**Kick-off memo: bench-mounted hand-lever sheet metal shrinker**

Body repairers and restorers need to curve the flange of a sheet metal angle, for wheel arches and window channels, without cutting and welding it. We will make them a bench tool, worked by one hand, that shortens the flange a little with each pull of a lever while the other hand feeds the strip. Plan for 3,000 a year.

**Work**
- Flanges up to 20 mm deep, in mild steel of 0.7 to 1.0 mm (yield about 235 MPa) and soft aluminium up to 1.2 mm.
- No more than 300 N at the grip for the hardest of these.
- An opening of at least 2 mm at rest, so that a burred edge slips in.
- The handle must rise by itself after each pull.

**Abuse and upkeep**
- A hard pull of 400 N at the grip must leave nothing bent.
- New users will pull it with no sheet inside. That must not damage it.
- The parts that grip the sheet will wear. The owner must be able to take them out without tools, with the tool still bolted down.
- It lives in unheated workshops, among filings and oil.

**Fit**
- It mounts on existing benches and stands by two 3/8-16 UNC bolts, 63.5 mm apart, which come up 12 mm into its base.
- Without its handle it may take 200 mm of length, 160 mm of height and 80 mm of width, through the whole stroke.
- No packed item may be longer than 450 mm.
- The complete tool may weigh up to 6 kg, since it travels to jobs.

**Who makes it**
We are a mid-sized hand-tool maker with machining, sheet metal, welding, heat treatment, grinding, painting and assembly. Foundries, forges, moulders, spring makers, platers and fastener stockists supply the rest.

# The design

## What the flange asks of the jaws

Shortening the whole depth of the worst flange takes about 20 × 1.0 × 235 = 4.7 kN along the strip. The tool must grip the sheet from both faces and then push the grips together. Toothed jaws on ramps do both from one downward force: they bite first, then slide inward.

With ramps at angle α and friction of 0.12 (6.8°), the push along the strip is the downward force × tan(α − 6.8°). The same tangent is the share of the clamping force that the teeth must hold sideways.

## Options weighed

| Choice | Option | At the brief's limits | Result |
|---|---|---|---|
| Ramp | 20° | 4.7 / 0.23 = 20 kN down | Too much for one hand |
| | 45° | 6 kN down, but teeth must hold 0.79 of the clamp | Likely to skid |
| | 30° | 11 kN down, teeth hold 0.43 | Chosen |
| Lever | Single | 11 kN / 300 N = 37; with the load 25 mm from the pivot, a 925 mm handle | Breaks the 450 mm limit |
| | Two in series | Ratio 59 with a 400 mm handle | Chosen |
| Frame | Milled from a steel block | A 6.6 kg blank (143 × 140.5 × 42 mm) and a deep, narrow channel to mill | Too much cutting |
| | Bolted plates | The jaw load crosses bolted joints, and slip would tilt the jaws | Rejected |
| | Ductile iron casting | Channel, ledge and spring well in one piece | Chosen |
| Jaws | Screwed in singly | Tools and loose parts at the bench | Rejected |
| | One removable cartridge | Four thumb screws | Chosen |

## Two levers inside one frame

The handle turns the fulcrum arm on the rear pin. Its toe lifts the tail of the pressure arm 13.4 mm from that pin in mid-stroke. The pressure arm rocks on the front pin, and its nose presses the upper block.

Ratio: (369 / 13.4) × (65 / 30.4) = 59, falling to 50 at both ends of the 40° swing. I allow about 15% for friction, so 250 N gives 12.5 kN in mid-stroke. The worst flange needs 11 kN, or about 220 N, rising to 230 N at the set stop, where the ratio is 57.

Both arms are 25 mm square bar in a 27 mm channel. At a 400 N pull, with the same friction, the nose carries 20 kN, the toe about 20 × 30.4 / 65 = 9.4 kN and the front pin their sum, 29.4 kN:

- **Front pin, 12 mm:** bending is 14.7 kN × 11 mm / 168 mm³ = 960 MPa if the load spreads evenly. Tempered steel, which yields at about 750 to 900 MPa depending on the bar's thickness, is not enough, so the pin is hardened: at 50 HRC it yields at about 1,400 MPa.
- **Cheeks, 7.5 mm each:** bearing pressure is 29,400 / (2 × 7.5 × 12) = 163 MPa, against a yield of about 370 MPa.
- **Handle, at the socket's mouth:** 400 × 326.5 / 325 mm³ = 402 MPa, against about 750 MPa.

## Staggered gaps, and a stop for empty strokes

Each block has a hollow V holding a 21 mm and an 18 mm jaw, 3 mm apart. A large jaw faces a small one, so the gaps are staggered and the sheet is backed against buckling. The two large jaws pass each other over their inner 3 mm, where teeth would grind in an empty full swing. They are cut back 0.6 mm there, below the 0.5 mm teeth, so the sheet can bow that far before it is backed. A spring parts each pair.

The opening is drawn at 3.5 mm, since one drawn at 3 mm could fall to 1.6 mm at the worst tolerances. A domed M8 screw in the fulcrum arm ends the stroke on a spot face in the frame. Set for 29.5° of swing, it gives 3.35 mm of stroke, so empty teeth stop 0.15 mm apart. One fixed stroke would drive them together where the opening is small, so the stop is set on each tool. On 1.0 mm sheet, 2.5 mm closes the jaws and 0.85 mm gathers 0.85 / tan 30° = 1.5 mm, less what is lost as the teeth sink and the frame springs. Thinner sheet needs more stroke: backed out 1.9 turns, the screw allows 4.6 mm.

## Raising the handle and the upper jaws

A tension spring between the base and the pressure arm's tail is stretched 5.6 mm at rest. At about 18 N/mm it pulls 100 N there and 180 N at the set stop. That puts 180 × 41 / 65 × 13.4 = 1.5 N·m on the handle, whose weight needs about 1.1 N·m. A wire over the nose lifts the upper jaws, and they lift their block.

## A cartridge whose cover carries no working load

The lower block stands on the ledge, so the load goes straight into the iron. The cover only guides. Its side slots are open at the rear, so the thumb screws are loosened, not removed. The wire slips forward off the nose through a hollow in its top.

## Pieces, materials and processes

| Piece | Material | Process | What it asks of the shape |
|---|---|---|---|
| Body | Ductile iron | Sand cast on its side with one core, milled, reamed, tapped, throat's edges broken, powder coated | 1° draft, filleted core, open channel ends |
| Pressure arm, fulcrum arm | 42CrMo4 | Milled from bar, working faces hardened, blackened | Hollows with cutter-sized radii; threads kept soft |
| Front and rear pins | 42CrMo4 | Turned, hardened, centreless ground | Standard clip grooves |
| Spring anchor, draw eye | 11SMnPb30 | Turned, blade milled, zinc plated | One bar and one blade for both |
| Upper and lower blocks | 42CrMo4 | Milled, hardened, ramps ground | Relief at the V's root for the wheel |
| Jaws | 100Cr6 | Milled, toothed, drilled, hardened, backs ground | Teeth, and the step in the large jaws, run straight through |
| Cover | Stainless 304, 1.5 mm | Laser cut, bent; holes across bends cut afterwards | One thickness |
| Suspension wire | Spring steel | Wire former | Bends in one plane |
| Return and jaw springs | Spring steel | Coiled | Room for hooks; pockets |
| Handle | 42CrMo4 | Turned bar, zinc plated | Spigot with a groove |

At 3,000 a year a sand pattern is worth making. Forging dies for two nearly plain bars are not.

Bought: circlips, spring clip, thumb screws, block screws and washers, draw screw, stop screw and nut, handle set screw, grip.

## Order of assembly

1. Roll the anchor and the draw eye onto the spring's hooks. Lower them into the body and clip the anchor in the base.
2. Slide in the pressure arm, fit the front pin and start the draw screw with the spring slack.
3. Fit the fulcrum arm, with its screws, and the rear pin.
4. Tighten the draw screw to stretch the spring, then fit the circlips.
5. Screw the lower block into the cover. Add the lower jaws, then the upper jaws with their wire and block.
6. Slide the cartridge on, tighten the thumb screws and set the stop to leave 0.15 mm between the empty teeth. The handle is packed loose.

## Check against the brief

| Target | Verdict |
|---|---|
| 3,000 a year | Processes chosen for it; not costed |
| 20 mm flange | Met: 27.8 mm from the cover's front to the frame |
| Steel 0.7 to 1.0 mm, aluminium to 1.2 mm | To be tested; below about 0.9 mm the stop must be backed out a turn |
| 300 N at the grip | To be tested; about 230 N worked out |
| 2 mm opening | To be tested: 2.8 to 3.0 mm expected with the jaws hanging. The 0.5 mm added to the drawn opening leaves 1.6 + 0.5 = 2.1 mm at the worst tolerances, still to be measured on the first tools |
| Handle rises | To be tested with friction |
| 400 N hard pull | To be tested; the sections worked out above hold |
| Empty pull | To be tested with the stop as set: the teeth stay 0.15 mm apart, but the screw's dome will bed into the iron at first. With it backed out, facing teeth meet and slide together, while the large jaws pass each other 2 × 0.6 = 1.2 mm apart, or 1.2 − 0.5 = 0.7 mm once the facing teeth mesh. Whether thin sheet still lies flat there, and an empty full swing does no harm, has to be tested |
| Jaws out without tools | Met: four thumb screws |
| Workshop air, filings, oil | To be tested; blackened pins and ramps need oiling |
| Bench bolts | Met: two 3/8-16 holes at 63.5 mm, threaded 16 mm deep |
| 200 × 160 × 80 mm | Met: 164 × 140.5 × 64 mm through the full swing |
| 450 mm packed | Met: handle with grip, 401 mm |
| 6 kg | Met: 5.0 kg |

I accept two more weak spots. At both ends of the full swing, 12.5 kN takes about 250 × 59 / 50 = 295 N instead of 250 N. A jaw pair must be squeezed from 45.7 to 42 mm to enter the cover, with only 1.5 mm corner chamfers to lead it. A third I don't accept: milling leaves square edges round the throat, which can cut a hand that changes the jaws, even under the powder coat. The model shows them square, but a note on the drawing has them broken by 0.3 mm before coating. The ledge keeps 42 − 2 × 0.3 = 41.4 mm, the width of the lower block.

design.py (build123d, millimetres) builds the pieces and their assembly, and ends with product, the parts list, where each made piece names the folder of its shop programs. Its other words: bodies: what moves as one, the first standing still; joins: how the copies of a body hold; joints: a tree, each at 0 in the pose drawn; after: joints that move first; holds_by: the pair that keeps a setting, or hand, or load; stops: copies that meet at the end of a range; followers: pushed along until they touch; springs: their two ends; order: each copy with the way it comes from, and how far; show: about six seconds of the product at work; stands: false if it is held, hung or bolted down; mounted: what a wall, door or bench holds; comes_out: pulls right out; beside: lies by the product; yearly: how many are made in a year; spec: the ratings, loads, sizes and flows of such a product; aside: pushed off its place meanwhile.

FILE: design.py
"""Hand-lever sheet metal shrinker, lying on its side: x from the jaws to the rear, y from the base to the crown."""

from math import acos, asin, atan2, cos, degrees, radians, sin, tan

from build123d import *


# Body
LENGTH, WIDTH = 143, 42
LEDGE, THROAT = 25.5, 25.5
THROAT_R = 2  # root of the ledge
CROWN, CROWN_R = (76.5, 67.5), 73
SHOULDER_R, FOOT_R, EDGE_R = 15, 2, 1
FRONT_PIVOT, FRONT_D = (40.5, 98.5), 12
REAR_PIVOT, REAR_D = (117.5, 83), 10
MOUNT_X, MOUNT_D, MOUNT_PITCH = (56, 119.5), 25.4 * 3 / 8, 25.4 / 16  # 3/8-16 UNC
MOUNT_DEPTH, MOUNT_DRILL, MOUNT_DRILLED = 16, 8, 20
DRILL_POINT = 0.3  # of the diameter, on a drill of 118 degrees
ANCHOR_X, ANCHOR_SEAT, SEAT_DEPTH = 97.5, 9.5, 2.5  # the seat shuts the anchor's clip in
CHANNEL, CORE_R, DRAFT, CORE_PRINT = 27, 3, 1, 18  # cored channel
WALL_X, WALL_Y = 44, 77  # front wall that backs the jaws
WELL_X, WELL_Y, CREST_X = (86, 109), 8, 98  # well for the return spring
BRIDGE_X, BRIDGE_Y = (50, 72), 126  # bridge that ties the cheeks, clear of the stop screw's key

# Arms, each about its pivot with x to the rear
BAR = 25
NOSE, NOSE_UP = 40, 12
LEAD_IN, LEAD_IN_R = 14, 38  # hollow in the nose's top, level at rest: the wire's dipped crown swings through it
PAD_X, PAD_R, SCOOP_R, SCOOP_ANGLE = -31, 15, 12, 33  # crowned pad and the relief behind it
KNUCKLE, KNUCKLE_R, ARCH_R, ARCH_ANGLE = (65, -4.5), 4, 22, 40  # the tail's round end and the relief before it
TAIL_LEAN, TAIL_ANCHOR = 25, 45
SOCKET_END, SOCKET_UP = 42.5, 60
TOE, TOE_R, TOE_CHAMFER, NOTCH, NOTCH_R, NOTCH_LEAN = 19, 2.5, 2, 9.5, 4.5, 12  # the toe lifts the knuckle
SOCKET_DEPTH, SOCKET_R, SET_X, SET_D, SET_LENGTH = 22.5, 1, 30, 5, 8  # handle socket and its M5 set screw
STOP_X, STOP_D, STOP_PITCH, STOP_LENGTH, STOP_R = 13, 8, 1.25, 40, 11  # M8 stop screw with a domed tip
STOP_SWING = 29.5  # the stop as set: it suits sheet of 0.9 to 1.5 mm, and keeps empty jaws from being pressed together
SWING, LANDING = 40, 15  # with the stop backed out, and the cast slope that clears the arm there
SPOT, SPOT_D, SPOT_ANGLE = 17.5, 16, 25  # the stop's spot face in that slope: below the pivot, across, tilt

# Pins with DIN 471 grooves
PIN_LENGTH, PIN_PLAY, PIN_CHAMFER = 50, 0.04, 0.5
GROOVE_D, GROOVE_W, GROOVE_Z = {FRONT_D: 11.5, REAR_D: 9.6}, 1.1, WIDTH / 2 + 0.15
FRONT_CLIP_TURN, REAR_CLIP_TURN = 150, -45

# Return spring, between the anchor in the base and the draw eye in the tail
ANCHOR_D, ANCHOR_PLAY, BREAK = 8, 0.1, 0.3
ANCHOR_HEAD, CLIP_GROOVE, CLIP_T, CLIP_PLAY = 1.5, 4, 0.7, 0.05  # for the DIN 6799 clip that fits the seat
ANCHOR_EYE, DRAW_EYE = 12.7, 17  # from the round end to the eye
BLADE_T, BLADE_LENGTH, EYE_END, EYE_D, EYE_SINK = 3, 7.5, 4, 3.5, 5
DRAW_WEB, DRAW_DEPTH, DRAW_DRILLED = 3, 10.5, 12  # an M4 screw draws the eye up to its seat and so stretches the spring
RETURN_D, RETURN_WIRE, RETURN_COILS, RETURN_FREE = 17, 2.8, 12, 64  # strong enough to raise the handle

# Cover and its screws
SHEET, BEND_R, COVER_H, COVER_END = 1.5, 1.5, 64, 40
RIB_H, RIB_R, RIB_ANGLE = 2.5, 3, 25
MOUTH, MOUTH_END = 7, 29
THUMB_X, THUMB_PITCH, SLOT_W = 33.5, 51, 5.5
THUMB_H, THUMB_LENGTH, WASHER_H, SCREW_LENGTH = 9.5, 8, 0.8, 12
SCREW_D, SCREW_PITCH, SCREW_HOLE = 4, 0.7, 4.5  # M4
SCREW_DEPTH, SCREW_DRILL, SCREW_DRILLED = 11, 3.3, 13.5

# Wedge blocks, jaws and wire
DEPTH, DEPTH_PLAY, CORNER = 25.8, 0.25, 1.5
UPPER_W, LOWER_W, RAMP, RELIEF_D = 39, 41.4, 30, 6
TONGUE_H, TONGUE_TIP, TONGUE_ANGLE = 2.75, 1, 30
HEEL = THROAT_R + 0.5  # chamfer on the lower block
LARGE_W, SMALL_W, JAW_H, JAW_TIP, OPENING = 21, 18, 9, 1.5, 3.5
TOOTH_PITCH, TOOTH_DEPTH = 1, 0.5  # sharp crests that bite the sheet
PASS_DEPTH = 0.6  # below the teeth, where the large jaws pass each other
JAW_LEAD = 2  # leads the sheet in, and keeps a shallow bite over the ledge
POCKET_D, POCKET_DEPTH, POCKET_DROP = 6.5, 6, 6
SPRING_D, SPRING_WIRE, SPRING_COILS, SPRING_FREE = 6, 0.8, 8, 19
HOOK_HOLE, HOOK_SINK, HOOK_DEPTH, HOOK_DROP = 2.8, 6, 6.5, 4.5  # the jaws hang and slide on the wire's ends
WIRE_D, WIRE_R, WIRE_LEAN = 1.8, 3.6, 6.5
WIRE_SIDE = [(15, 0), (22.3, 0), (20.4, 30), (14, 55)]  # tip, heel, knee, shoulder

# Handle, supplied out of its socket
HANDLE_D, HANDLE_LENGTH, HANDLE_CHAMFER, HANDLE_Y = 15, 400, 1, -70
SPIGOT, SPIGOT_PLAY, NECK_D, NECK_W = 25, 0.1, 13, 6
GRIP_D, GRIP_LENGTH, GRIP_STRETCH = 17.5, 102, 0.7

# The levers at rest
STANDING, HANGING = (Align.CENTER, Align.CENTER, Align.MIN), (Align.CENTER, Align.CENTER, Align.MAX)
UP, DOWN, SIDES = Rot(X=-90), Rot(X=90), (Rot(), Rot(X=180))
FRAME = Pos(0, 0, WIDTH / 2 + SHEET + THUMB_H)
PRESSURE = FRAME * Pos(FRONT_PIVOT) * Rot(Z=-NOSE_UP)
FULCRUM = FRAME * Pos(REAR_PIVOT) * Rot(Z=SOCKET_UP)
PAD = (PAD_X, PAD_R - BAR / 2)
ON_TOE = (FULCRUM.inverse() * PRESSURE * Pos(KNUCKLE)).position
TOE_ANGLE = degrees(atan2(ON_TOE.Y, ON_TOE.X))
REST_Y = (FULCRUM * Rot(Z=TOE_ANGLE) * Pos(TOE - TOE_R, BAR / 2 - TOE_R)).position.Y - TOE_R
NECK_Z = SOCKET_DEPTH - (SOCKET_END - SET_X)
HOLLOW = Pos(LEAD_IN - NOSE, BAR / 2) * Rot(Z=NOSE_UP) * Pos(0, LEAD_IN_R) * Rot(Y=-90)
SPOT_FACE = Pos(REAR_PIVOT) * Rot(Z=SPOT_ANGLE) * Pos(STOP_X, -SPOT) * UP

# The return spring at rest, measured to the middle of its hooks' wire
ANCHOR = FRAME * Pos(ANCHOR_X, SEAT_DEPTH - CLIP_T - ANCHOR_HEAD) * UP
DRAW = PRESSURE * Pos(TAIL_ANCHOR, BAR / 2 - DRAW_WEB) * DOWN
DRAW_BORE = BAR - DRAW_WEB - (ANCHOR_PLAY + 2 * BREAK) * DRILL_POINT  # the eye's rim seats in the drill's point
EYES = [(place * Pos(0, 0, eye)).position for place, eye in ((ANCHOR, ANCHOR_EYE), (DRAW, DRAW_EYE))]
EYE_PLAY, LOOP_R = EYE_D - RETURN_WIRE, (RETURN_D - RETURN_WIRE) / 2
RETURN = Plane(EYES[0], x_dir=(0, 0, 1), z_dir=EYES[1] - EYES[0]).offset(EYE_PLAY / 2).location
RETURN_FITTED = (EYES[1] - EYES[0]).length - EYE_PLAY

# The cartridge at rest
STACK_TOP = (PRESSURE * Pos(PAD)).position.Y - PAD_R
STACK = (STACK_TOP - LEDGE - OPENING) / 2  # one block with its jaws
SLOPE = tan(radians(RAMP))
VEE_ROOT = STACK - JAW_H - WIDTH / 2 * SLOPE
RELIEF_Z = VEE_ROOT + RELIEF_D / 4
JAW_GAP, JAW_X = WIDTH - LARGE_W - SMALL_W, THROAT - DEPTH_PLAY - DEPTH / 2
SPRING_SEAT = POCKET_DEPTH + (POCKET_D - SPRING_D) * DRILL_POINT
SPRING_FITTED = 2 * SPRING_SEAT + JAW_GAP
SPRING = Pos(0, WIDTH / 2 - LARGE_W + SPRING_SEAT, STACK - POCKET_DROP) * DOWN
LOWER_DEPTH, TONGUE_Y = DEPTH + 2 * DEPTH_PLAY, LOWER_W / 2 + TONGUE_H
TONGUE_FOOT = TONGUE_TIP + 2 * TONGUE_H / tan(radians(TONGUE_ANGLE))
COVER_FRONT, COVER_Y = THROAT - LOWER_DEPTH, LEDGE + COVER_H / 2
THUMBS = [(THUMB_X, COVER_Y + side * THUMB_PITCH / 2) for side in (-1, 1)]
SCREW_RISE = (COVER_H - THUMB_PITCH) / 2
LOWER, UPPER = FRAME * Pos(JAW_X, LEDGE) * UP, FRAME * Pos(JAW_X, STACK_TOP) * DOWN
WIRE = FRAME * Pos(JAW_X, STACK_TOP - STACK + HOOK_DROP) * Rot(Z=-WIRE_LEAN) * Rot(Y=90)
WIRE_CROWN = ((BAR + WIRE_D) / 2 - (PRESSURE.inverse() * WIRE).position.Y) / cos(radians(NOSE_UP - WIRE_LEAN))


def blind_hole(d, depth):
    """A hole that ends in the drill's point."""
    Hole(d / 2, depth)
    with Locations(Pos(0, 0, -depth) * Rot(X=180)):
        Cone(d / 2, 0, DRILL_POINT * d, align=STANDING, mode=Mode.SUBTRACT)


def body_outline():
    with BuildSketch() as side:
        with Locations(CROWN):
            Circle(CROWN_R)
        Rectangle(LENGTH, CROWN[1], align=Align.MIN)
        with Locations((THROAT, 0)):
            Rectangle(LENGTH - THROAT, 2 * CROWN_R, align=Align.MIN, mode=Mode.INTERSECT)
        Rectangle(THROAT, LEDGE, align=Align.MIN)
        fillet(side.vertices().group_by(Axis.X)[-1].sort_by(Axis.Y)[-1], SHOULDER_R)
        fillet(side.vertices().sort_by_distance((LENGTH, 0))[0], FOOT_R)
        fillet(side.vertices().sort_by_distance((THROAT, LEDGE))[0], THROAT_R)
    return side.sketch


def on_rim(edge):
    """The two faces of the throat are drawn with square edges: a note has them broken by 0.3 before coating."""
    return edge.center().X > THROAT + EDGE_R or edge.center().Y < LEDGE - EDGE_R


def channel():
    """The cored room, run out past the rim. The toe rests on its shelf, and the slope carries the stop's spot face"""
    front, rear, top = THROAT - CORE_PRINT, LENGTH + CORE_PRINT, CROWN[1] + CROWN_R + CORE_PRINT
    slope, shelf = radians(SOCKET_UP - SWING), REST_Y - (BAR / 2 - TOE_CHAMFER) * tan(radians(DRAFT))
    sill = REAR_PIVOT[1] - LANDING / cos(slope) + (LENGTH - REAR_PIVOT[0]) * tan(slope)
    with BuildPart() as room:
        with BuildSketch() as plan:
            Polygon((front, top), (front, WALL_Y), (WALL_X, WALL_Y), *[(x, WELL_Y) for x in WELL_X], (CREST_X, shelf),
                    (LENGTH - (sill - shelf) / tan(slope), shelf), (LENGTH, sill), (rear, sill), (rear, top),
                    (BRIDGE_X[1], top), (BRIDGE_X[1], BRIDGE_Y), (BRIDGE_X[0], BRIDGE_Y), (BRIDGE_X[0], top), align=None)
            fillet(plan.vertices(), CORE_R + 1)
        extrude(amount=CHANNEL / 2, taper=DRAFT)
        fillet(room.faces().sort_by(Axis.Z)[-1].edges(), CORE_R)
        mirror(about=Plane.XY)
    return room.part


def make_body():
    outline, room = body_outline(), channel()
    with BuildPart() as body:
        extrude(outline, WIDTH / 2, both=True)
        fillet(body.edges().filter_by(Plane.XY).filter_by(on_rim), EDGE_R)
        add(room, mode=Mode.SUBTRACT)
        for pivot, d in ((FRONT_PIVOT, FRONT_D), (REAR_PIVOT, REAR_D)):
            with Locations(pivot):
                Hole(d / 2)
        with Locations(*[Pos(at) * side * Pos(0, 0, WIDTH / 2) for at in THUMBS for side in SIDES]):
            Hole(SCREW_D / 2, SCREW_DEPTH)
            blind_hole(SCREW_DRILL, SCREW_DRILLED)
        with Locations(*[Pos(x, 0) * DOWN for x in MOUNT_X]):
            Hole(MOUNT_D / 2, MOUNT_DEPTH)
            blind_hole(MOUNT_DRILL, MOUNT_DRILLED)
        with Locations(Pos(ANCHOR_X, 0) * DOWN):
            CounterBoreHole(ANCHOR_D / 2, ANCHOR_SEAT / 2, SEAT_DEPTH, ANCHOR_EYE)
        with Locations(SPOT_FACE):
            Cylinder(SPOT_D / 2, SPOT, align=STANDING, mode=Mode.SUBTRACT)
    return body.part


def relief_turn(start, radius, angle):
    """How far a relief that climbs from start at this angle turns before it runs out in the bar's underside."""
    return angle + degrees(acos(cos(radians(angle)) - (start.Y + BAR / 2) / radius))


def pressure_arm_outline():
    """The pad bears a little ahead of the block's middle, for shallow bites; the knuckle lies on the toe"""
    half, lead = BAR / 2, degrees(asin((NOSE + PAD_X) / PAD_R))
    with BuildSketch() as side:
        with BuildLine():
            pad = CenterArc(PAD, PAD_R, 270 - lead, lead + SCOOP_ANGLE)
            scoop = JernArc(pad @ 1, pad % 1, SCOOP_R, -relief_turn(pad @ 1, SCOOP_R, SCOOP_ANGLE))
            knuckle = CenterArc(KNUCKLE, KNUCKLE_R, 270 - ARCH_ANGLE, ARCH_ANGLE + 90 + TAIL_LEAN)
            arch = JernArc(knuckle @ 0, -(knuckle % 0), ARCH_R, relief_turn(knuckle @ 0, ARCH_R, ARCH_ANGLE))
            Line(scoop @ 1, arch @ 1)
            end = PolarLine(knuckle @ 1, half - (knuckle @ 1).Y, 90 + TAIL_LEAN, length_mode=LengthMode.VERTICAL)
            Polyline(end @ 1, (-NOSE, half), pad @ 0)
        make_face()
    return side.sketch


def make_pressure_arm():
    outline = pressure_arm_outline()
    with BuildPart() as arm:
        extrude(outline, BAR / 2, both=True)
        Hole(FRONT_D / 2)
        with Locations(HOLLOW):
            Cylinder(LEAD_IN_R, NOSE, mode=Mode.SUBTRACT)
        with Locations(Pos(TAIL_ANCHOR, -BAR / 2) * DOWN):
            blind_hole(ANCHOR_D, DRAW_BORE)
            Hole(SCREW_HOLE / 2)
    return arm.part


def fulcrum_arm_outline(notch_r=NOTCH_R):
    """The toe springs from a round hub; the notch over it takes the knuckle"""
    with BuildSketch() as side:
        Circle(BAR / 2)
        Rectangle(SOCKET_END, BAR, align=(Align.MIN, Align.CENTER))
        with Locations(Rot(Z=TOE_ANGLE)):
            Rectangle(TOE, BAR / 2, align=Align.MIN)
            Polygon((NOTCH, KNUCKLE_R), (NOTCH - BAR * tan(radians(NOTCH_LEAN)), KNUCKLE_R - BAR), (BAR, KNUCKLE_R),
                    align=None, mode=Mode.SUBTRACT)
        fillet(side.vertices().sort_by_distance((0, 0))[0], notch_r)
        fillet(side.vertices().sort_by(Axis.X)[:2], TOE_R)
    return side.sketch


def make_fulcrum_arm():
    outline = fulcrum_arm_outline()
    with BuildPart() as arm:
        extrude(outline, BAR / 2, both=True)
        with BuildSketch(Plane.YZ.rotated((0, 0, TOE_ANGLE))):  # the toe's lower edges clear the channel's fillets
            with Locations((BAR / 2, BAR / 2), (BAR / 2, -BAR / 2)):
                RegularPolygon(TOE_CHAMFER, 4)
        extrude(amount=BAR, both=True, mode=Mode.SUBTRACT)
        Hole(REAR_D / 2)
        with Locations(Plane.YZ.offset(SOCKET_END)):
            Hole(HANDLE_D / 2, SOCKET_DEPTH)
        fillet(arm.edges(Select.LAST).sort_by(Axis.X)[0], SOCKET_R)
        with Locations(Pos(STOP_X, BAR / 2) * UP):
            Hole(STOP_D / 2)
        with Locations(Pos(SET_X, BAR / 2) * UP):
            Hole(SET_D / 2, BAR / 2)
    return arm.part


def pin(d):
    with BuildPart() as shaft:
        Cylinder((d - PIN_PLAY) / 2, PIN_LENGTH)
        chamfer(shaft.edges().filter_by(GeomType.CIRCLE), PIN_CHAMFER)
        with BuildSketch(*[side * Pos(0, 0, GROOVE_Z) for side in SIDES]):
            Circle(d)
            Circle(GROOVE_D[d] / 2, mode=Mode.SUBTRACT)
        extrude(amount=GROOVE_W, mode=Mode.SUBTRACT)
    return shaft.part


def make_front_pin():
    return pin(FRONT_D)


def make_rear_pin():
    return pin(REAR_D)


def eye_pin(eye):
    """A pin that ends in a thin blade, whose eye is sunk on both sides to suit the spring's hook"""
    with BuildPart() as rod:
        Cylinder((ANCHOR_D - ANCHOR_PLAY) / 2, eye + EYE_END, align=STANDING)
        chamfer(rod.edges().sort_by(Axis.Z)[0], BREAK)
        with BuildSketch(Plane.XY.offset(eye + EYE_END)):
            with GridLocations(0, ANCHOR_D + BLADE_T, 1, 2):
                Rectangle(ANCHOR_D, ANCHOR_D)
        extrude(amount=-BLADE_LENGTH, mode=Mode.SUBTRACT)
        with Locations(*[Pos(0, 0, eye) * side * Pos(0, 0, BLADE_T / 2) for side in (UP, DOWN)]):
            CounterSinkHole(EYE_D / 2, EYE_SINK / 2, BLADE_T, 90)
    return rod.part


def make_spring_anchor():
    blank = eye_pin(ANCHOR_EYE)
    with BuildPart() as anchor:
        add(blank)
        with BuildSketch(Plane.XY.offset(ANCHOR_HEAD)):
            Circle(ANCHOR_D)
            Circle(CLIP_GROOVE / 2, mode=Mode.SUBTRACT)
        extrude(amount=CLIP_T + CLIP_PLAY, mode=Mode.SUBTRACT)
    return anchor.part


def make_draw_eye():
    blank = eye_pin(DRAW_EYE)
    with BuildPart() as eye:
        add(blank)
        with Locations(Rot(X=180)):
            Hole(SCREW_D / 2, DRAW_DEPTH)
            blind_hole(SCREW_DRILL, DRAW_DRILLED)
    return eye.part


def coil(outer, wire, length):
    with BuildPart() as spring:
        with BuildSketch():
            Circle(outer / 2)
            Circle(outer / 2 - wire, mode=Mode.SUBTRACT)
        extrude(amount=length)
    return spring.part


def make_return_spring():
    """Open wound, so without initial tension; each end is a half-round hook on a straight leg"""
    start = 2 * LOOP_R - RETURN_WIRE / 2
    coils = coil(RETURN_D, RETURN_WIRE, RETURN_FITTED - 2 * start)
    with BuildPart() as spring:
        with BuildLine(Plane.XZ):
            Line((LOOP_R, start), (LOOP_R, LOOP_R))
            CenterArc((0, LOOP_R), LOOP_R, 0, -180)
        with BuildSketch(Pos(LOOP_R, 0, start)):
            Circle(RETURN_WIRE / 2)
        sweep()
        split(bisect_by=Plane.XY)  # the spring's length ends in the middle of the hook's wire
        mirror(about=Plane.XY.offset(RETURN_FITTED / 2))
        add(Pos(0, 0, start) * coils)
    return spring.part


def make_jaw_spring():
    return coil(SPRING_D, SPRING_WIRE, SPRING_FITTED)


def cover_line():
    """Half the inside of the cover, from the middle of its front over one rib to its rear edge."""
    half, flank = WIDTH / 2, radians(RIB_ANGLE)
    peak = RIB_H + RIB_R * (1 / cos(flank) - 1)
    foot = peak / tan(flank)
    with BuildLine() as line:
        FilletPolyline((COVER_FRONT, 0), (COVER_FRONT, half), (JAW_X - foot, half), (JAW_X, half + peak),
                       (JAW_X + foot, half), (COVER_END, half), radius=(BEND_R, BEND_R + SHEET, RIB_R, BEND_R + SHEET))
    return line.wire()


def make_cover():
    inside = cover_line()
    with BuildPart() as cover:
        with BuildSketch(Plane.XZ):
            make_face(inside.offset_2d(SHEET, side=Side.LEFT).edges())
            mirror(about=Plane.XZ)
        extrude(amount=COVER_H / 2, both=True)
        with BuildSketch():
            Rectangle(2 * MOUTH_END, MOUTH)
            with Locations((COVER_END, THUMB_PITCH / 2), (COVER_END, -THUMB_PITCH / 2)):
                SlotOverall(2 * (COVER_END - THROAT), SLOT_W)
            with Locations((JAW_X, -THUMB_PITCH / 2)):
                Circle(SCREW_HOLE / 2)
        extrude(amount=WIDTH, both=True, mode=Mode.SUBTRACT)
    return cover.part


def cartridge_plan(width, depth=DEPTH):
    """Blocks and jaws seen from above: the front corners clear the cover's bends."""
    with BuildSketch() as plan:
        Rectangle(depth, width)
        chamfer(plan.vertices().group_by(Axis.X)[0], CORNER)
    return plan.sketch


def block_outline(width, stock=0):
    root, half = VEE_ROOT + stock, width / 2
    with BuildSketch() as front:
        Polygon((-half, 0), (half, 0), (half, root + half * SLOPE), (0, root), (-half, root + half * SLOPE), align=None)
    return front.sketch


def wedge_block(plan):
    """A hollow V, relieved at its root for the grinding wheel"""
    outline = block_outline(2 * TONGUE_Y)
    with BuildPart() as block:
        extrude(plan, STACK)
        extrude(Plane.YZ * outline, DEPTH, both=True, mode=Mode.INTERSECT)
        with Locations(Plane.YZ * Pos(0, RELIEF_Z)):
            Hole(RELIEF_D / 2)
    return block.part


def make_upper_block():
    return wedge_block(cartridge_plan(UPPER_W))

def make_lower_block():
    """Deeper than the jaws, it sets their play. Its tongues back the cover's ribs under the screws"""
    plain = cartridge_plan(LOWER_W, LOWER_DEPTH)
    with BuildSketch() as plan:
        with Locations((0, LOWER_W / 2)):
            Trapezoid(TONGUE_FOOT, TONGUE_H, TONGUE_ANGLE, align=(Align.CENTER, Align.MIN))
        mirror(about=Plane.XZ)
        add(plain)
    wedge = wedge_block(plan.sketch)
    with BuildPart() as block:
        add(wedge)
        chamfer(block.edges().group_by(Axis.Z)[0].sort_by(Axis.X)[-1], HEEL)  # clears the root of the ledge
        with Locations(*[Pos(0, 0, SCREW_RISE) * way * Pos(0, 0, TONGUE_Y) for way in (UP, DOWN)]):
            Hole(SCREW_D / 2, SCREW_DEPTH)
            blind_hole(SCREW_DRILL, SCREW_DRILLED)
    return block.part


def jaw_outline(width, stock=0):
    outer, inner, low = WIDTH / 2, WIDTH / 2 - width, -JAW_H - stock
    with BuildSketch() as front:
        Polygon((outer, low), (outer, 0), (inner, 0), (inner, low - width * SLOPE), align=None)
        Rectangle(WIDTH, 2 * (JAW_H + width * SLOPE - JAW_TIP), mode=Mode.INTERSECT)
    return front.sketch

def jaw(width, side):
    """A jaw as it rests on the +y or -y side of a block, teeth up at z = 0"""
    outline, plan = jaw_outline(width), cartridge_plan(WIDTH)
    with BuildPart() as wedge:
        with BuildSketch(Plane((0, 0, 0), x_dir=(0, side, 0), z_dir=(side, 0, 0))):
            add(outline)
            with Locations(((WIDTH - width) / 2, 0)), GridLocations(TOOTH_PITCH, 0, width // TOOTH_PITCH + 1, 1):
                RegularPolygon(TOOTH_DEPTH, 4, mode=Mode.SUBTRACT)
        extrude(amount=DEPTH / 2, both=True)
        extrude(plan, -STACK, mode=Mode.INTERSECT)
        with BuildSketch(Plane.XZ):
            with Locations((-DEPTH / 2, 0)):
                RegularPolygon(JAW_LEAD, 4)
        extrude(amount=WIDTH, both=True, mode=Mode.SUBTRACT)
        with Locations(Pos(0, side * (WIDTH / 2 - width), -POCKET_DROP) * Rot(X=90 * side)):
            blind_hole(POCKET_D, POCKET_DEPTH)
        with Locations(Pos(0, side * WIDTH / 2, -HOOK_DROP) * Rot(X=-90 * side)):
            CounterSinkHole(HOOK_HOLE / 2, HOOK_SINK / 2, HOOK_DEPTH, 90)
    return wedge.part


def make_large_jaw():
    """Its inner end is cut back below the teeth, to pass the other large jaw"""
    wedge = jaw(LARGE_W, 1)
    with BuildPart() as large:
        add(wedge)
        Box(2 * DEPTH, 2 * JAW_GAP, 2 * PASS_DEPTH, mode=Mode.SUBTRACT)
    return large.part


def make_small_jaw():
    return jaw(SMALL_W, -1)


def wire_line():
    """The wire's centre line. Its dipped crown hangs on the nose."""
    dip = atan2(WIRE_SIDE[-1][1] - WIRE_CROWN, WIRE_SIDE[-1][0])
    middle = (0, WIRE_CROWN - WIRE_R * (1 / cos(dip) - 1))
    with BuildLine() as line:
        FilletPolyline(*WIRE_SIDE, middle, *[(-x, y) for x, y in WIRE_SIDE[::-1]], radius=WIRE_R)
    return line.wire()


def make_suspension_wire():
    path = wire_line()
    with BuildPart() as wire:
        with BuildSketch(Plane(path @ 0, z_dir=path % 0)):
            Circle(WIRE_D / 2)
        sweep(path=path)
    return wire.part


def make_handle():
    with BuildPart() as handle:
        with BuildSketch(Plane.XZ):
            Rectangle((HANDLE_D - SPIGOT_PLAY) / 2, SPIGOT, align=Align.MIN)
            with Locations((0, SPIGOT)):
                Rectangle(HANDLE_D / 2, HANDLE_LENGTH - SPIGOT, align=Align.MIN)
            with Locations((NECK_D / 2, NECK_Z)):
                Rectangle(NECK_W, NECK_W, align=(Align.MIN, Align.CENTER), mode=Mode.SUBTRACT)
        revolve(axis=Axis.Z)
        rims = handle.edges().filter_by(GeomType.CIRCLE).sort_by(Axis.Z)
        chamfer([rims[0], rims[-1]], HANDLE_CHAMFER)
    return handle.part


# Bought parts
def make_grip():
    wall = (GRIP_D - HANDLE_D) / 2
    with BuildPart() as grip:
        with Locations((0, 0, wall)):
            Cylinder(GRIP_D / 2, GRIP_LENGTH, align=HANGING)
        fillet(grip.edges().sort_by(Axis.Z)[-1], 2 * wall)
        Cylinder((HANDLE_D - GRIP_STRETCH) / 2, GRIP_LENGTH, align=HANGING, mode=Mode.SUBTRACT)
    return grip.part


def make_thumb_screw():
    """DIN 464 M4 x 8"""
    head_d, head_h, rim, collar_d, ridges, knurl = 16, 3.5, 0.6, 8, 52, 0.3
    with BuildPart() as screw:
        with Locations((0, 0, THUMB_H)):
            Cylinder(head_d / 2, head_h, align=HANGING)
        chamfer(screw.edges().filter_by(GeomType.CIRCLE), rim)
        with BuildSketch():
            with PolarLocations(head_d / 2, ridges):
                RegularPolygon(knurl, 4)
        extrude(amount=THUMB_H, mode=Mode.SUBTRACT)
        Cylinder(collar_d / 2, THUMB_H, align=STANDING)
        Cylinder(SCREW_D / 2, THUMB_LENGTH, align=HANGING)
    return screw.part


def make_circlip(d):
    """DIN 471, open toward +x"""
    bore, thick, back, lug, eye, gap, spread, sweep_back = GROOVE_D[d] / 2, 1, 1.8, 3, 1.7, 2.5, 50, 125
    lugs = PolarLocations(bore + lug / 2, 2, -spread / 2, spread, endpoint=True).locations
    with BuildPart() as clip:
        with BuildSketch():
            with Locations((-back / 6, 0)):
                Circle(bore + 5 * back / 6)
            for place, side in zip(lugs, (-1, 1)):  # each lug runs out into the ring
                with Locations(place * Rot(Z=side * sweep_back) * Pos(lug / 2, 0)):
                    SlotCenterToCenter(lug, lug)
                with Locations(place):
                    Circle(eye / 2, mode=Mode.SUBTRACT)
            Circle(bore, mode=Mode.SUBTRACT)
            Rectangle(d, gap, align=(Align.MIN, Align.CENTER), mode=Mode.SUBTRACT)
        extrude(amount=thick)
    return clip.part


def make_anchor_clip():
    """DIN 6799 4, open toward +x"""
    outside, gap = 9, 3.3
    with BuildPart() as clip:
        with BuildSketch():
            Circle(outside / 2)
            Circle(CLIP_GROOVE / 2, mode=Mode.SUBTRACT)
            Rectangle(outside, gap, align=(Align.MIN, Align.CENTER), mode=Mode.SUBTRACT)
        extrude(amount=CLIP_T)
    return clip.part


def make_block_screw():
    """JIS B 1111 M4 x 12"""
    head_d, head_h, rim, cross, wing = 7, 2.6, 1.7, 4.4, 1
    with BuildPart() as screw:
        Cylinder(head_d / 2, head_h, align=STANDING)
        fillet(screw.edges().sort_by(Axis.Z)[-1], rim)
        Cylinder(SCREW_D / 2, SCREW_LENGTH, align=HANGING)
        with BuildSketch(Plane.XZ, Plane.YZ):
            with Locations((0, head_h)):
                RegularPolygon(cross / 2, 4)
        extrude(amount=wing / 2, both=True, mode=Mode.SUBTRACT)
    return screw.part


def make_washer():
    """ISO 7089 M4"""
    outside, bore = 9, 4.3
    with BuildPart() as washer:
        Cylinder(outside / 2, WASHER_H, align=STANDING)
        Hole(bore / 2)
    return washer.part


def make_draw_screw():
    """ISO 4762 M4 x 12"""
    head_d, head_h, key, socket = 7, 4, 3, 2.2
    with BuildPart() as screw:
        Cylinder(head_d / 2, head_h, align=STANDING)
        Cylinder(SCREW_D / 2, SCREW_LENGTH, align=HANGING)
        with BuildSketch(Plane.XY.offset(head_h)):
            RegularPolygon(key / 2, 6, major_radius=False)
        extrude(amount=-socket, mode=Mode.SUBTRACT)
    return screw.part


def make_set_screw(d, length):
    """ISO 4026"""
    with BuildPart() as screw:
        Cylinder(d / 2, length, align=HANGING)
        chamfer(screw.edges().sort_by(Axis.Z)[0], 0.6)
        with BuildSketch():
            RegularPolygon(d / 4, 6, major_radius=False)
        extrude(amount=-0.6 * d, mode=Mode.SUBTRACT)
    return screw.part


def make_stop_screw():
    """JIS B 1177 M8 x 40, round point"""
    blank = make_set_screw(STOP_D, STOP_LENGTH)
    with BuildPart() as screw:
        Cylinder(STOP_D / 2, STOP_LENGTH - STOP_R, align=HANGING)
        with Locations((0, 0, STOP_R - STOP_LENGTH)):
            Sphere(STOP_R)
        add(blank, mode=Mode.INTERSECT)
    return screw.part


def make_lock_nut():
    """ISO 4035 M8"""
    flats, height = 13, 4
    with BuildPart() as nut:
        with BuildSketch():
            RegularPolygon(flats / 2, 6, major_radius=False)
        extrude(amount=height)
        Hole(STOP_D / 2)
    return nut.part


def stop_reach(swing):
    """From the fulcrum arm's axis to the stop screw's tip, if its dome is to meet the spot face at this swing."""
    tilt = radians(SOCKET_UP - swing - SPOT_ANGLE)
    return STOP_R + (SPOT - STOP_R + STOP_X * sin(tilt)) / cos(tilt)


if __name__ == "__main__":
    thumb_screw, block_screw, washer = make_thumb_screw(), make_block_screw(), make_washer()
    large_jaw, small_jaw, jaw_spring = make_large_jaw(), make_small_jaw(), make_jaw_spring()
    front_clip, rear_clip = make_circlip(FRONT_D), make_circlip(REAR_D)
    front, rear = FRAME * Pos(FRONT_PIVOT), FRAME * Pos(REAR_PIVOT)
    grooves = [side * Pos(0, 0, GROOVE_Z) for side in SIDES]
    ribs = [FRAME * Pos(JAW_X, LEDGE + SCREW_RISE) * side * Pos(0, 0, WIDTH / 2 + RIB_H + SHEET) for side in SIDES]
    beside = Pos((LENGTH - HANDLE_LENGTH) / 2, HANDLE_Y, GRIP_D / 2) * Rot(Y=90)
    assembly = Compound(children=[
        FRAME * make_body(),  # Body-1
        PRESSURE * make_pressure_arm(),  # Pressure arm-1
        FULCRUM * make_fulcrum_arm(),  # Fulcrum arm-1
        front * make_front_pin(),  # Front pin-1
        rear * make_rear_pin(),  # Rear pin-1
        *[front * Rot(Z=FRONT_CLIP_TURN) * groove * front_clip for groove in grooves],  # Front circlip
        *[rear * Rot(Z=REAR_CLIP_TURN) * groove * rear_clip for groove in grooves],  # Rear circlip
        FULCRUM * Pos(STOP_X, STOP_LENGTH - stop_reach(STOP_SWING)) * UP * make_stop_screw(),  # Stop screw-1
        FULCRUM * Pos(STOP_X, BAR / 2) * UP * Rot(Z=30) * make_lock_nut(),  # Lock nut-1
        FULCRUM * Pos(SET_X, HANDLE_D / 2 + SET_LENGTH) * UP * make_set_screw(SET_D, SET_LENGTH),  # Handle screw-1
        ANCHOR * make_spring_anchor(),  # Spring anchor-1
        ANCHOR * Pos(0, 0, ANCHOR_HEAD) * Rot(Z=-90) * make_anchor_clip(),  # Anchor clip-1
        RETURN * make_return_spring(),  # Return spring-1
        DRAW * make_draw_eye(),  # Draw eye-1
        PRESSURE * Pos(TAIL_ANCHOR, BAR / 2) * UP * make_draw_screw(),  # Draw screw-1
        FRAME * Pos(0, COVER_Y) * make_cover(),  # Cover-1
        LOWER * make_lower_block(),  # Lower block-1
        UPPER * make_upper_block(),  # Upper block-1
        *[block * Pos(0, 0, STACK) * large_jaw for block in (LOWER, UPPER)],  # Large jaw
        *[block * Pos(0, 0, STACK) * small_jaw for block in (LOWER, UPPER)],  # Small jaw
        *[block * SPRING * jaw_spring for block in (LOWER, UPPER)],  # Jaw spring
        WIRE * make_suspension_wire(),  # Suspension wire-1
        *[rib * washer for rib in ribs],  # Washer
        *[rib * Pos(0, 0, WASHER_H) * block_screw for rib in ribs],  # Block screw
        *[FRAME * Pos(at) * side * Pos(0, 0, WIDTH / 2 + SHEET) * thumb_screw for side in SIDES for at in THUMBS],  # Thumb screw
        beside * make_handle(),  # Handle-1
        beside * Pos(0, 0, HANDLE_LENGTH) * make_grip(),  # Grip-1
    ])


def point(place, *at):
    return list((place * Pos(*at)).position)


def way(angle, length=1):
    return [length * cos(radians(angle)), length * sin(radians(angle)), 0]


def joint(name, kind, at, axis, end, on="frame", start=0):
    return {"name": name, "type": kind, "on": on, "moves": name, "at": at, "axis": axis, "range": [start, end]}


def hooked(copy, end):
    """At the bench an eye is rolled onto the spring's lower (-1) or upper (1) hook, from between its tip and the coils."""
    roll, centre = 107, RETURN * Pos(0, 0, RETURN_FITTED / 2 + end * (RETURN_FITTED / 2 - LOOP_R))
    turned = Plane(centre * Rot(Y=-end * roll))
    return {"put": [copy], "turn": {"at": point(centre), "axis": list(turned.y_dir * -end), "angle": roll},
            "from": list(turned.z_dir * end), "travel": 10}


def tail_angle(swing):
    """The knuckle's centre stays on the toe's line through the rear pin."""
    toe = SOCKET_UP + TOE_ANGLE - swing
    offset = (FULCRUM.position - PRESSURE.position).cross(Vector(way(toe))).Z
    return toe - 180 + degrees(asin(offset / Vector(KNUCKLE).length))


# The full stroke: the toe lifts the tail, the pad drives the upper block down, the jaws slide together.
ROCK = tail_angle(SWING) - tail_angle(0)
STROKE = STACK_TOP + PAD_R - point(PRESSURE * Rot(Z=ROCK), PAD)[1]
WIRE_GAP = point((PRESSURE * Rot(Z=ROCK)).inverse() * WIRE, 0, WIRE_CROWN)[1] - (BAR + WIRE_D) / 2
WIRE_DROP = WIRE_GAP / cos(radians(NOSE_UP - ROCK))
SLIDE = JAW_GAP / 2 / cos(radians(RAMP))
BACKED_OUT = 360 * (stop_reach(SWING) - stop_reach(STOP_SWING)) / STOP_PITCH
UNSCREWED = 360 * (STOP_LENGTH + BAR) / 2 / STOP_PITCH
HAND_FORCE, JAW_FORCE = 250, 12500  # newtons at the grip of the fitted handle, and on the upper block in mid-stroke
FULL_BITE = 1.3  # times as much, for a bite of the jaws' whole depth
REACH = SOCKET_END - SOCKET_DEPTH + HANDLE_LENGTH - GRIP_LENGTH / 2
# name, copy, the body that carries it, its block, its side, the jaw that it faces
JAWS = [("upper large jaw", "Large jaw-2", "ram", UPPER, 1, "Small jaw-1"),
        ("upper small jaw", "Small jaw-2", "ram", UPPER, -1, "Large jaw-1"),
        ("lower large jaw", "Large jaw-1", "frame", LOWER, 1, "Small jaw-2"),
        ("lower small jaw", "Small jaw-1", "frame", LOWER, -1, "Large jaw-2")]
ABOVE, BELOW, FRONT, REAR = [0, 0, 1], [0, 0, -1], [-1, 0, 0], [1, 0, 0]
SPRUNG = {"material": "spring steel", "finish": "blackened steel", "flexible": True}
M4 = {"male": True, "d": SCREW_D, "pitch": SCREW_PITCH, "from": [0, 0, 0]}

product = {
    "name": "Hand-lever sheet metal shrinker",
    "yearly": 3000,
    "pieces": {  # all 42CrMo4 is bought quenched and tempered
        "Body": {"folder": "body", "material": "ductile iron", "finish": "#2f86d2 paint"},  # EN-GJS-600-3, powder coated
        "Pressure arm": {"folder": "pressure_arm", "material": "alloy steel 42CrMo4", "finish": "blackened steel"},
        "Fulcrum arm": {"folder": "fulcrum_arm", "material": "alloy steel 42CrMo4", "finish": "blackened steel"},
        "Front pin": {"folder": "front_pin", "material": "alloy steel 42CrMo4", "finish": "blackened steel"},
        "Rear pin": {"folder": "rear_pin", "material": "alloy steel 42CrMo4", "finish": "blackened steel"},
        "Spring anchor": {"folder": "spring_anchor", "material": "free-cutting steel 11SMnPb30", "finish": "zinc steel"},
        "Draw eye": {"folder": "draw_eye", "material": "free-cutting steel 11SMnPb30", "finish": "zinc steel"},
        "Return spring": {"folder": "return_spring", "material": "spring steel", "finish": "blackened steel"},
        "Cover": {"folder": "cover", "material": "stainless steel 304", "finish": "stainless steel"},
        "Lower block": {"folder": "lower_block", "material": "alloy steel 42CrMo4", "finish": "blackened steel"},
        "Upper block": {"folder": "upper_block", "material": "alloy steel 42CrMo4", "finish": "blackened steel"},
        "Large jaw": {"folder": "large_jaw", "material": "bearing steel 100Cr6", "finish": "blackened steel"},
        "Small jaw": {"folder": "small_jaw", "material": "bearing steel 100Cr6", "finish": "blackened steel"},
        "Jaw spring": {"folder": "jaw_spring", "material": "spring steel", "finish": "blackened steel"},
        "Suspension wire": {"folder": "suspension_wire", **SPRUNG},
        "Handle": {"folder": "handle", "material": "alloy steel 42CrMo4", "finish": "zinc steel"},
        "Grip": {"bought": "vinyl grip 9/16 x 4 inch", "material": "TPE", "finish": "black plastic"},
        "Front circlip": {"bought": "circlip DIN 471 12 x 1", **SPRUNG},
        "Rear circlip": {"bought": "circlip DIN 471 10 x 1", **SPRUNG},
        "Thumb screw": {"bought": "knurled thumb screw DIN 464 M4 x 8", "material": "steel", "finish": "zinc steel",
                        "threads": [{**M4, "to": [0, 0, -THUMB_LENGTH]}]},
        "Block screw": {"bought": "cross recess pan head screw JIS B 1111 M4 x 12", "material": "steel",
                        "finish": "brass-yellow zinc, trivalent passivation",  # 5 microns to ISO 4042, dyed yellow
                        "threads": [{**M4, "to": [0, 0, -SCREW_LENGTH]}]},
        "Washer": {"bought": "ISO7089 M4"},
        "Anchor clip": {"bought": "DIN6799 4"},
        "Draw screw": {"bought": "ISO4762 M4x12"},
        "Stop screw": {"bought": "round point socket set screw JIS B 1177 M8 x 40, 45H", "material": "steel", "finish": "blackened steel",
                       "threads": [{"male": True, "d": STOP_D, "pitch": STOP_PITCH, "from": [0, 0, 0], "to": [0, 0, -STOP_LENGTH]}]},
        "Lock nut": {"bought": "ISO4035 M8"},
        "Handle screw": {"bought": "ISO4026 M5x8"},
    },
    "bodies": {"frame": ["Body-1"],
               "lever": ["Fulcrum arm-1", "Lock nut-1", "Handle screw-1"], "stop": ["Stop screw-1"],
               "rocker": ["Pressure arm-1", "Draw eye-1", "Draw screw-1"],
               "ram": ["Upper block-1"], "wire": ["Suspension wire-1"],
               **{name: [copy] for name, copy, *_ in JAWS}},
    "joins": [[f"{end} circlip-{n}", f"{end} pin-1", "snap"] for end in ("Front", "Rear") for n in (1, 2)]
             + [["Anchor clip-1", "Spring anchor-1", "snap"],
                ["Grip-1", "Handle-1", "press"]],  # stretched on
    "joints": [
        {**joint("lever", "hinge", point(FULCRUM), BELOW, SWING), "after": {"stop": BACKED_OUT}},
        {**joint("stop", "screw", point(FULCRUM, STOP_X, 0), way(SOCKET_UP - 90), UNSCREWED, "lever", -UNSCREWED),
         "pitch": STOP_PITCH, "holds_by": ["Lock nut-1", "Stop screw-1"], "comes_out": True},
        joint("rocker", "hinge", point(PRESSURE), ABOVE, ROCK),
        joint("ram", "slide", point(UPPER), way(-90), STROKE),
        joint("wire", "slide", point(WIRE), way(-90), WIRE_DROP),  # it also swings a little in the jaws
        *[joint(name, "slide", point(block, 0, side * WIDTH / 4, VEE_ROOT + WIDTH / 4 * SLOPE),
                list((block.position - Vector(point(block, 0, side, SLOPE))).normalized()), SLIDE, on)
          for name, _, on, block, side, _ in JAWS],
    ],
    "stops": [{"joint": "lever", "at": 0, "between": ["Fulcrum arm-1", "Body-1"]},
              {"joint": "lever", "at": SWING, "between": ["Stop screw-1", "Body-1"]}],
    "followers": [{"joint": "rocker", "between": ["Pressure arm-1", "Fulcrum arm-1"], "toward": -1},
                  # On the way up the wire lifts the jaws and their block, which trail the pad by the 0.5 of play at its ends
                  {"joint": "ram", "between": ["Upper block-1", "Pressure arm-1"], "toward": -1},
                  {"joint": "wire", "between": ["Suspension wire-1", "Pressure arm-1"], "toward": 1},
                  # Facing jaws drive each other through the sheet, or tooth on tooth in an empty full swing
                  *[{"joint": name, "between": [copy, facing], "toward": -1} for name, copy, *_, facing in JAWS]],
    "springs": [{"copy": "Return spring-1", "from": ["frame", point(RETURN)], "to": ["rocker", point(RETURN, 0, 0, RETURN_FITTED)]},
                *[{"copy": f"Jaw spring-{n}", "from": [f"{pair} large jaw", point(block * SPRING)],
                   "to": [f"{pair} small jaw", point(block * SPRING, 0, 0, SPRING_FITTED)]}
                  for n, pair, block in ((1, "lower", LOWER), (2, "upper", UPPER))]],
    "order": [
        {"put": ["Body-1"]},
        {"group": "spring", "steps": [{"put": ["Return spring-1"]}, hooked("Spring anchor-1", -1), hooked("Draw eye-1", 1)]},
        {"put": ["@spring"], "path": [[0, 8, 0], [-7, 35, 0], [4, 26, 0], [20, 70, 0]]},
        # The anchor is pushed 3 out of the base to take its clip from the side, then drawn back into the seat
        {"put": ["Anchor clip-1"], "path": [[0, -3, 0], [0, 0, -10]]},
        # The spring is slack, and the draw eye is steered into the tail through the open rear.
        {"put": ["Pressure arm-1"], "path": [way(90 - NOSE_UP, 14), way(180 - NOSE_UP, 90)],
         "aside": {"Draw eye-1": way(90 - NOSE_UP, RETURN_FREE - RETURN_FITTED)}},
        {"put": ["Front pin-1"], "from": ABOVE, "travel": 55},
        {"group": "lever", "steps": [
            {"put": ["Fulcrum arm-1"]},
            {"put": ["Stop screw-1", "Handle screw-1"], "from": way(SOCKET_UP + 90), "travel": 40},
            {"put": ["Lock nut-1"], "from": way(SOCKET_UP + 90), "travel": 15}]},
        {"put": ["@lever"], "path": [way(SOCKET_UP + TOE_ANGLE, -8), way(SPOT_ANGLE, 50)]},
        {"put": ["Rear pin-1"], "from": ABOVE, "travel": 55},
        # Started three turns while the rear was open, the draw screw stretches the spring once both pins are in
        {"put": ["Draw screw-1"], "from": way(90 - NOSE_UP), "travel": 55},
        {"put": ["Front circlip-1", "Rear circlip-1"], "from": ABOVE, "travel": 10},
        {"put": ["Front circlip-2", "Rear circlip-2"], "from": BELOW, "travel": 10},
        {"group": "lower jaws", "steps": [
            {"put": ["Large jaw-1"]},
            {"put": ["Jaw spring-1"], "from": ABOVE, "travel": 20},
            {"put": ["Small jaw-1"], "from": ABOVE, "travel": 20}]},
        {"group": "upper jaws", "steps": [
            {"put": ["Small jaw-2"]},
            {"put": ["Jaw spring-2"], "from": ABOVE, "travel": 20},
            {"put": ["Large jaw-2"], "from": ABOVE, "travel": 20},
            {"put": ["Suspension wire-1"], "from": way(90), "travel": 30},  # its legs are spread by hand
            {"put": ["Upper block-1"], "from": REAR, "travel": 40}]},

        {"group": "cartridge", "steps": [
            {"put": ["Cover-1"]},
            {"put": ["Lower block-1"], "from": way(-90), "travel": 30},
            {"put": ["Washer-1"], "from": ABOVE, "travel": 10},
            {"put": ["Block screw-1"], "from": ABOVE, "travel": 20},
            {"put": ["Washer-2"], "from": BELOW, "travel": 10},
            {"put": ["Block screw-2"], "from": BELOW, "travel": 20},
            {"put": ["@lower jaws"], "from": REAR, "travel": 45},
            {"put": ["@upper jaws"], "from": way(90), "travel": 40}]},
        {"put": ["@cartridge"], "from": FRONT, "travel": 50},  # the wire, held up by a finger, passes through the nose's hollow
        {"put": ["Thumb screw-1", "Thumb screw-2"], "from": ABOVE, "travel": 15},
        {"put": ["Thumb screw-3", "Thumb screw-4"], "from": BELOW, "travel": 15},
        {"put": ["Handle-1"], "from": ABOVE, "travel": 20},
        {"put": ["Grip-1"], "from": REAR, "travel": GRIP_LENGTH},
    ],
    "beside": ["Handle-1", "Grip-1"],  # in use part of the lever, with the handle screw tight in its groove
    "show": [{"move": {name: to}, "seconds": 1.2}
             for name, to in (("lever", STOP_SWING), ("lever", 0), ("stop", BACKED_OUT), ("lever", SWING), ("lever", 0))],
    "stands": False,
    "mounted": ["Body-1"],
    "spec": {"grams": 5000, "mates": [["Body-1", "3/8-16"], ["Body-1", "holes 63.5"]],
             "work": [{"drive": "lever", "by": "arm", "out": "ram", "travel": 4.5, "newtons": JAW_FORCE}],
             "loads": [{"on": "Fulcrum arm-1", "newtons": FULL_BITE * HAND_FORCE, "way": way(SOCKET_UP - 90),
                        "at": point(FULCRUM, REACH, 0)},
                       {"on": "Lower block-1", "newtons": FULL_BITE * JAW_FORCE, "way": [0, -1, 0], "at": point(LOWER, 0, 0, VEE_ROOT)}]},
}
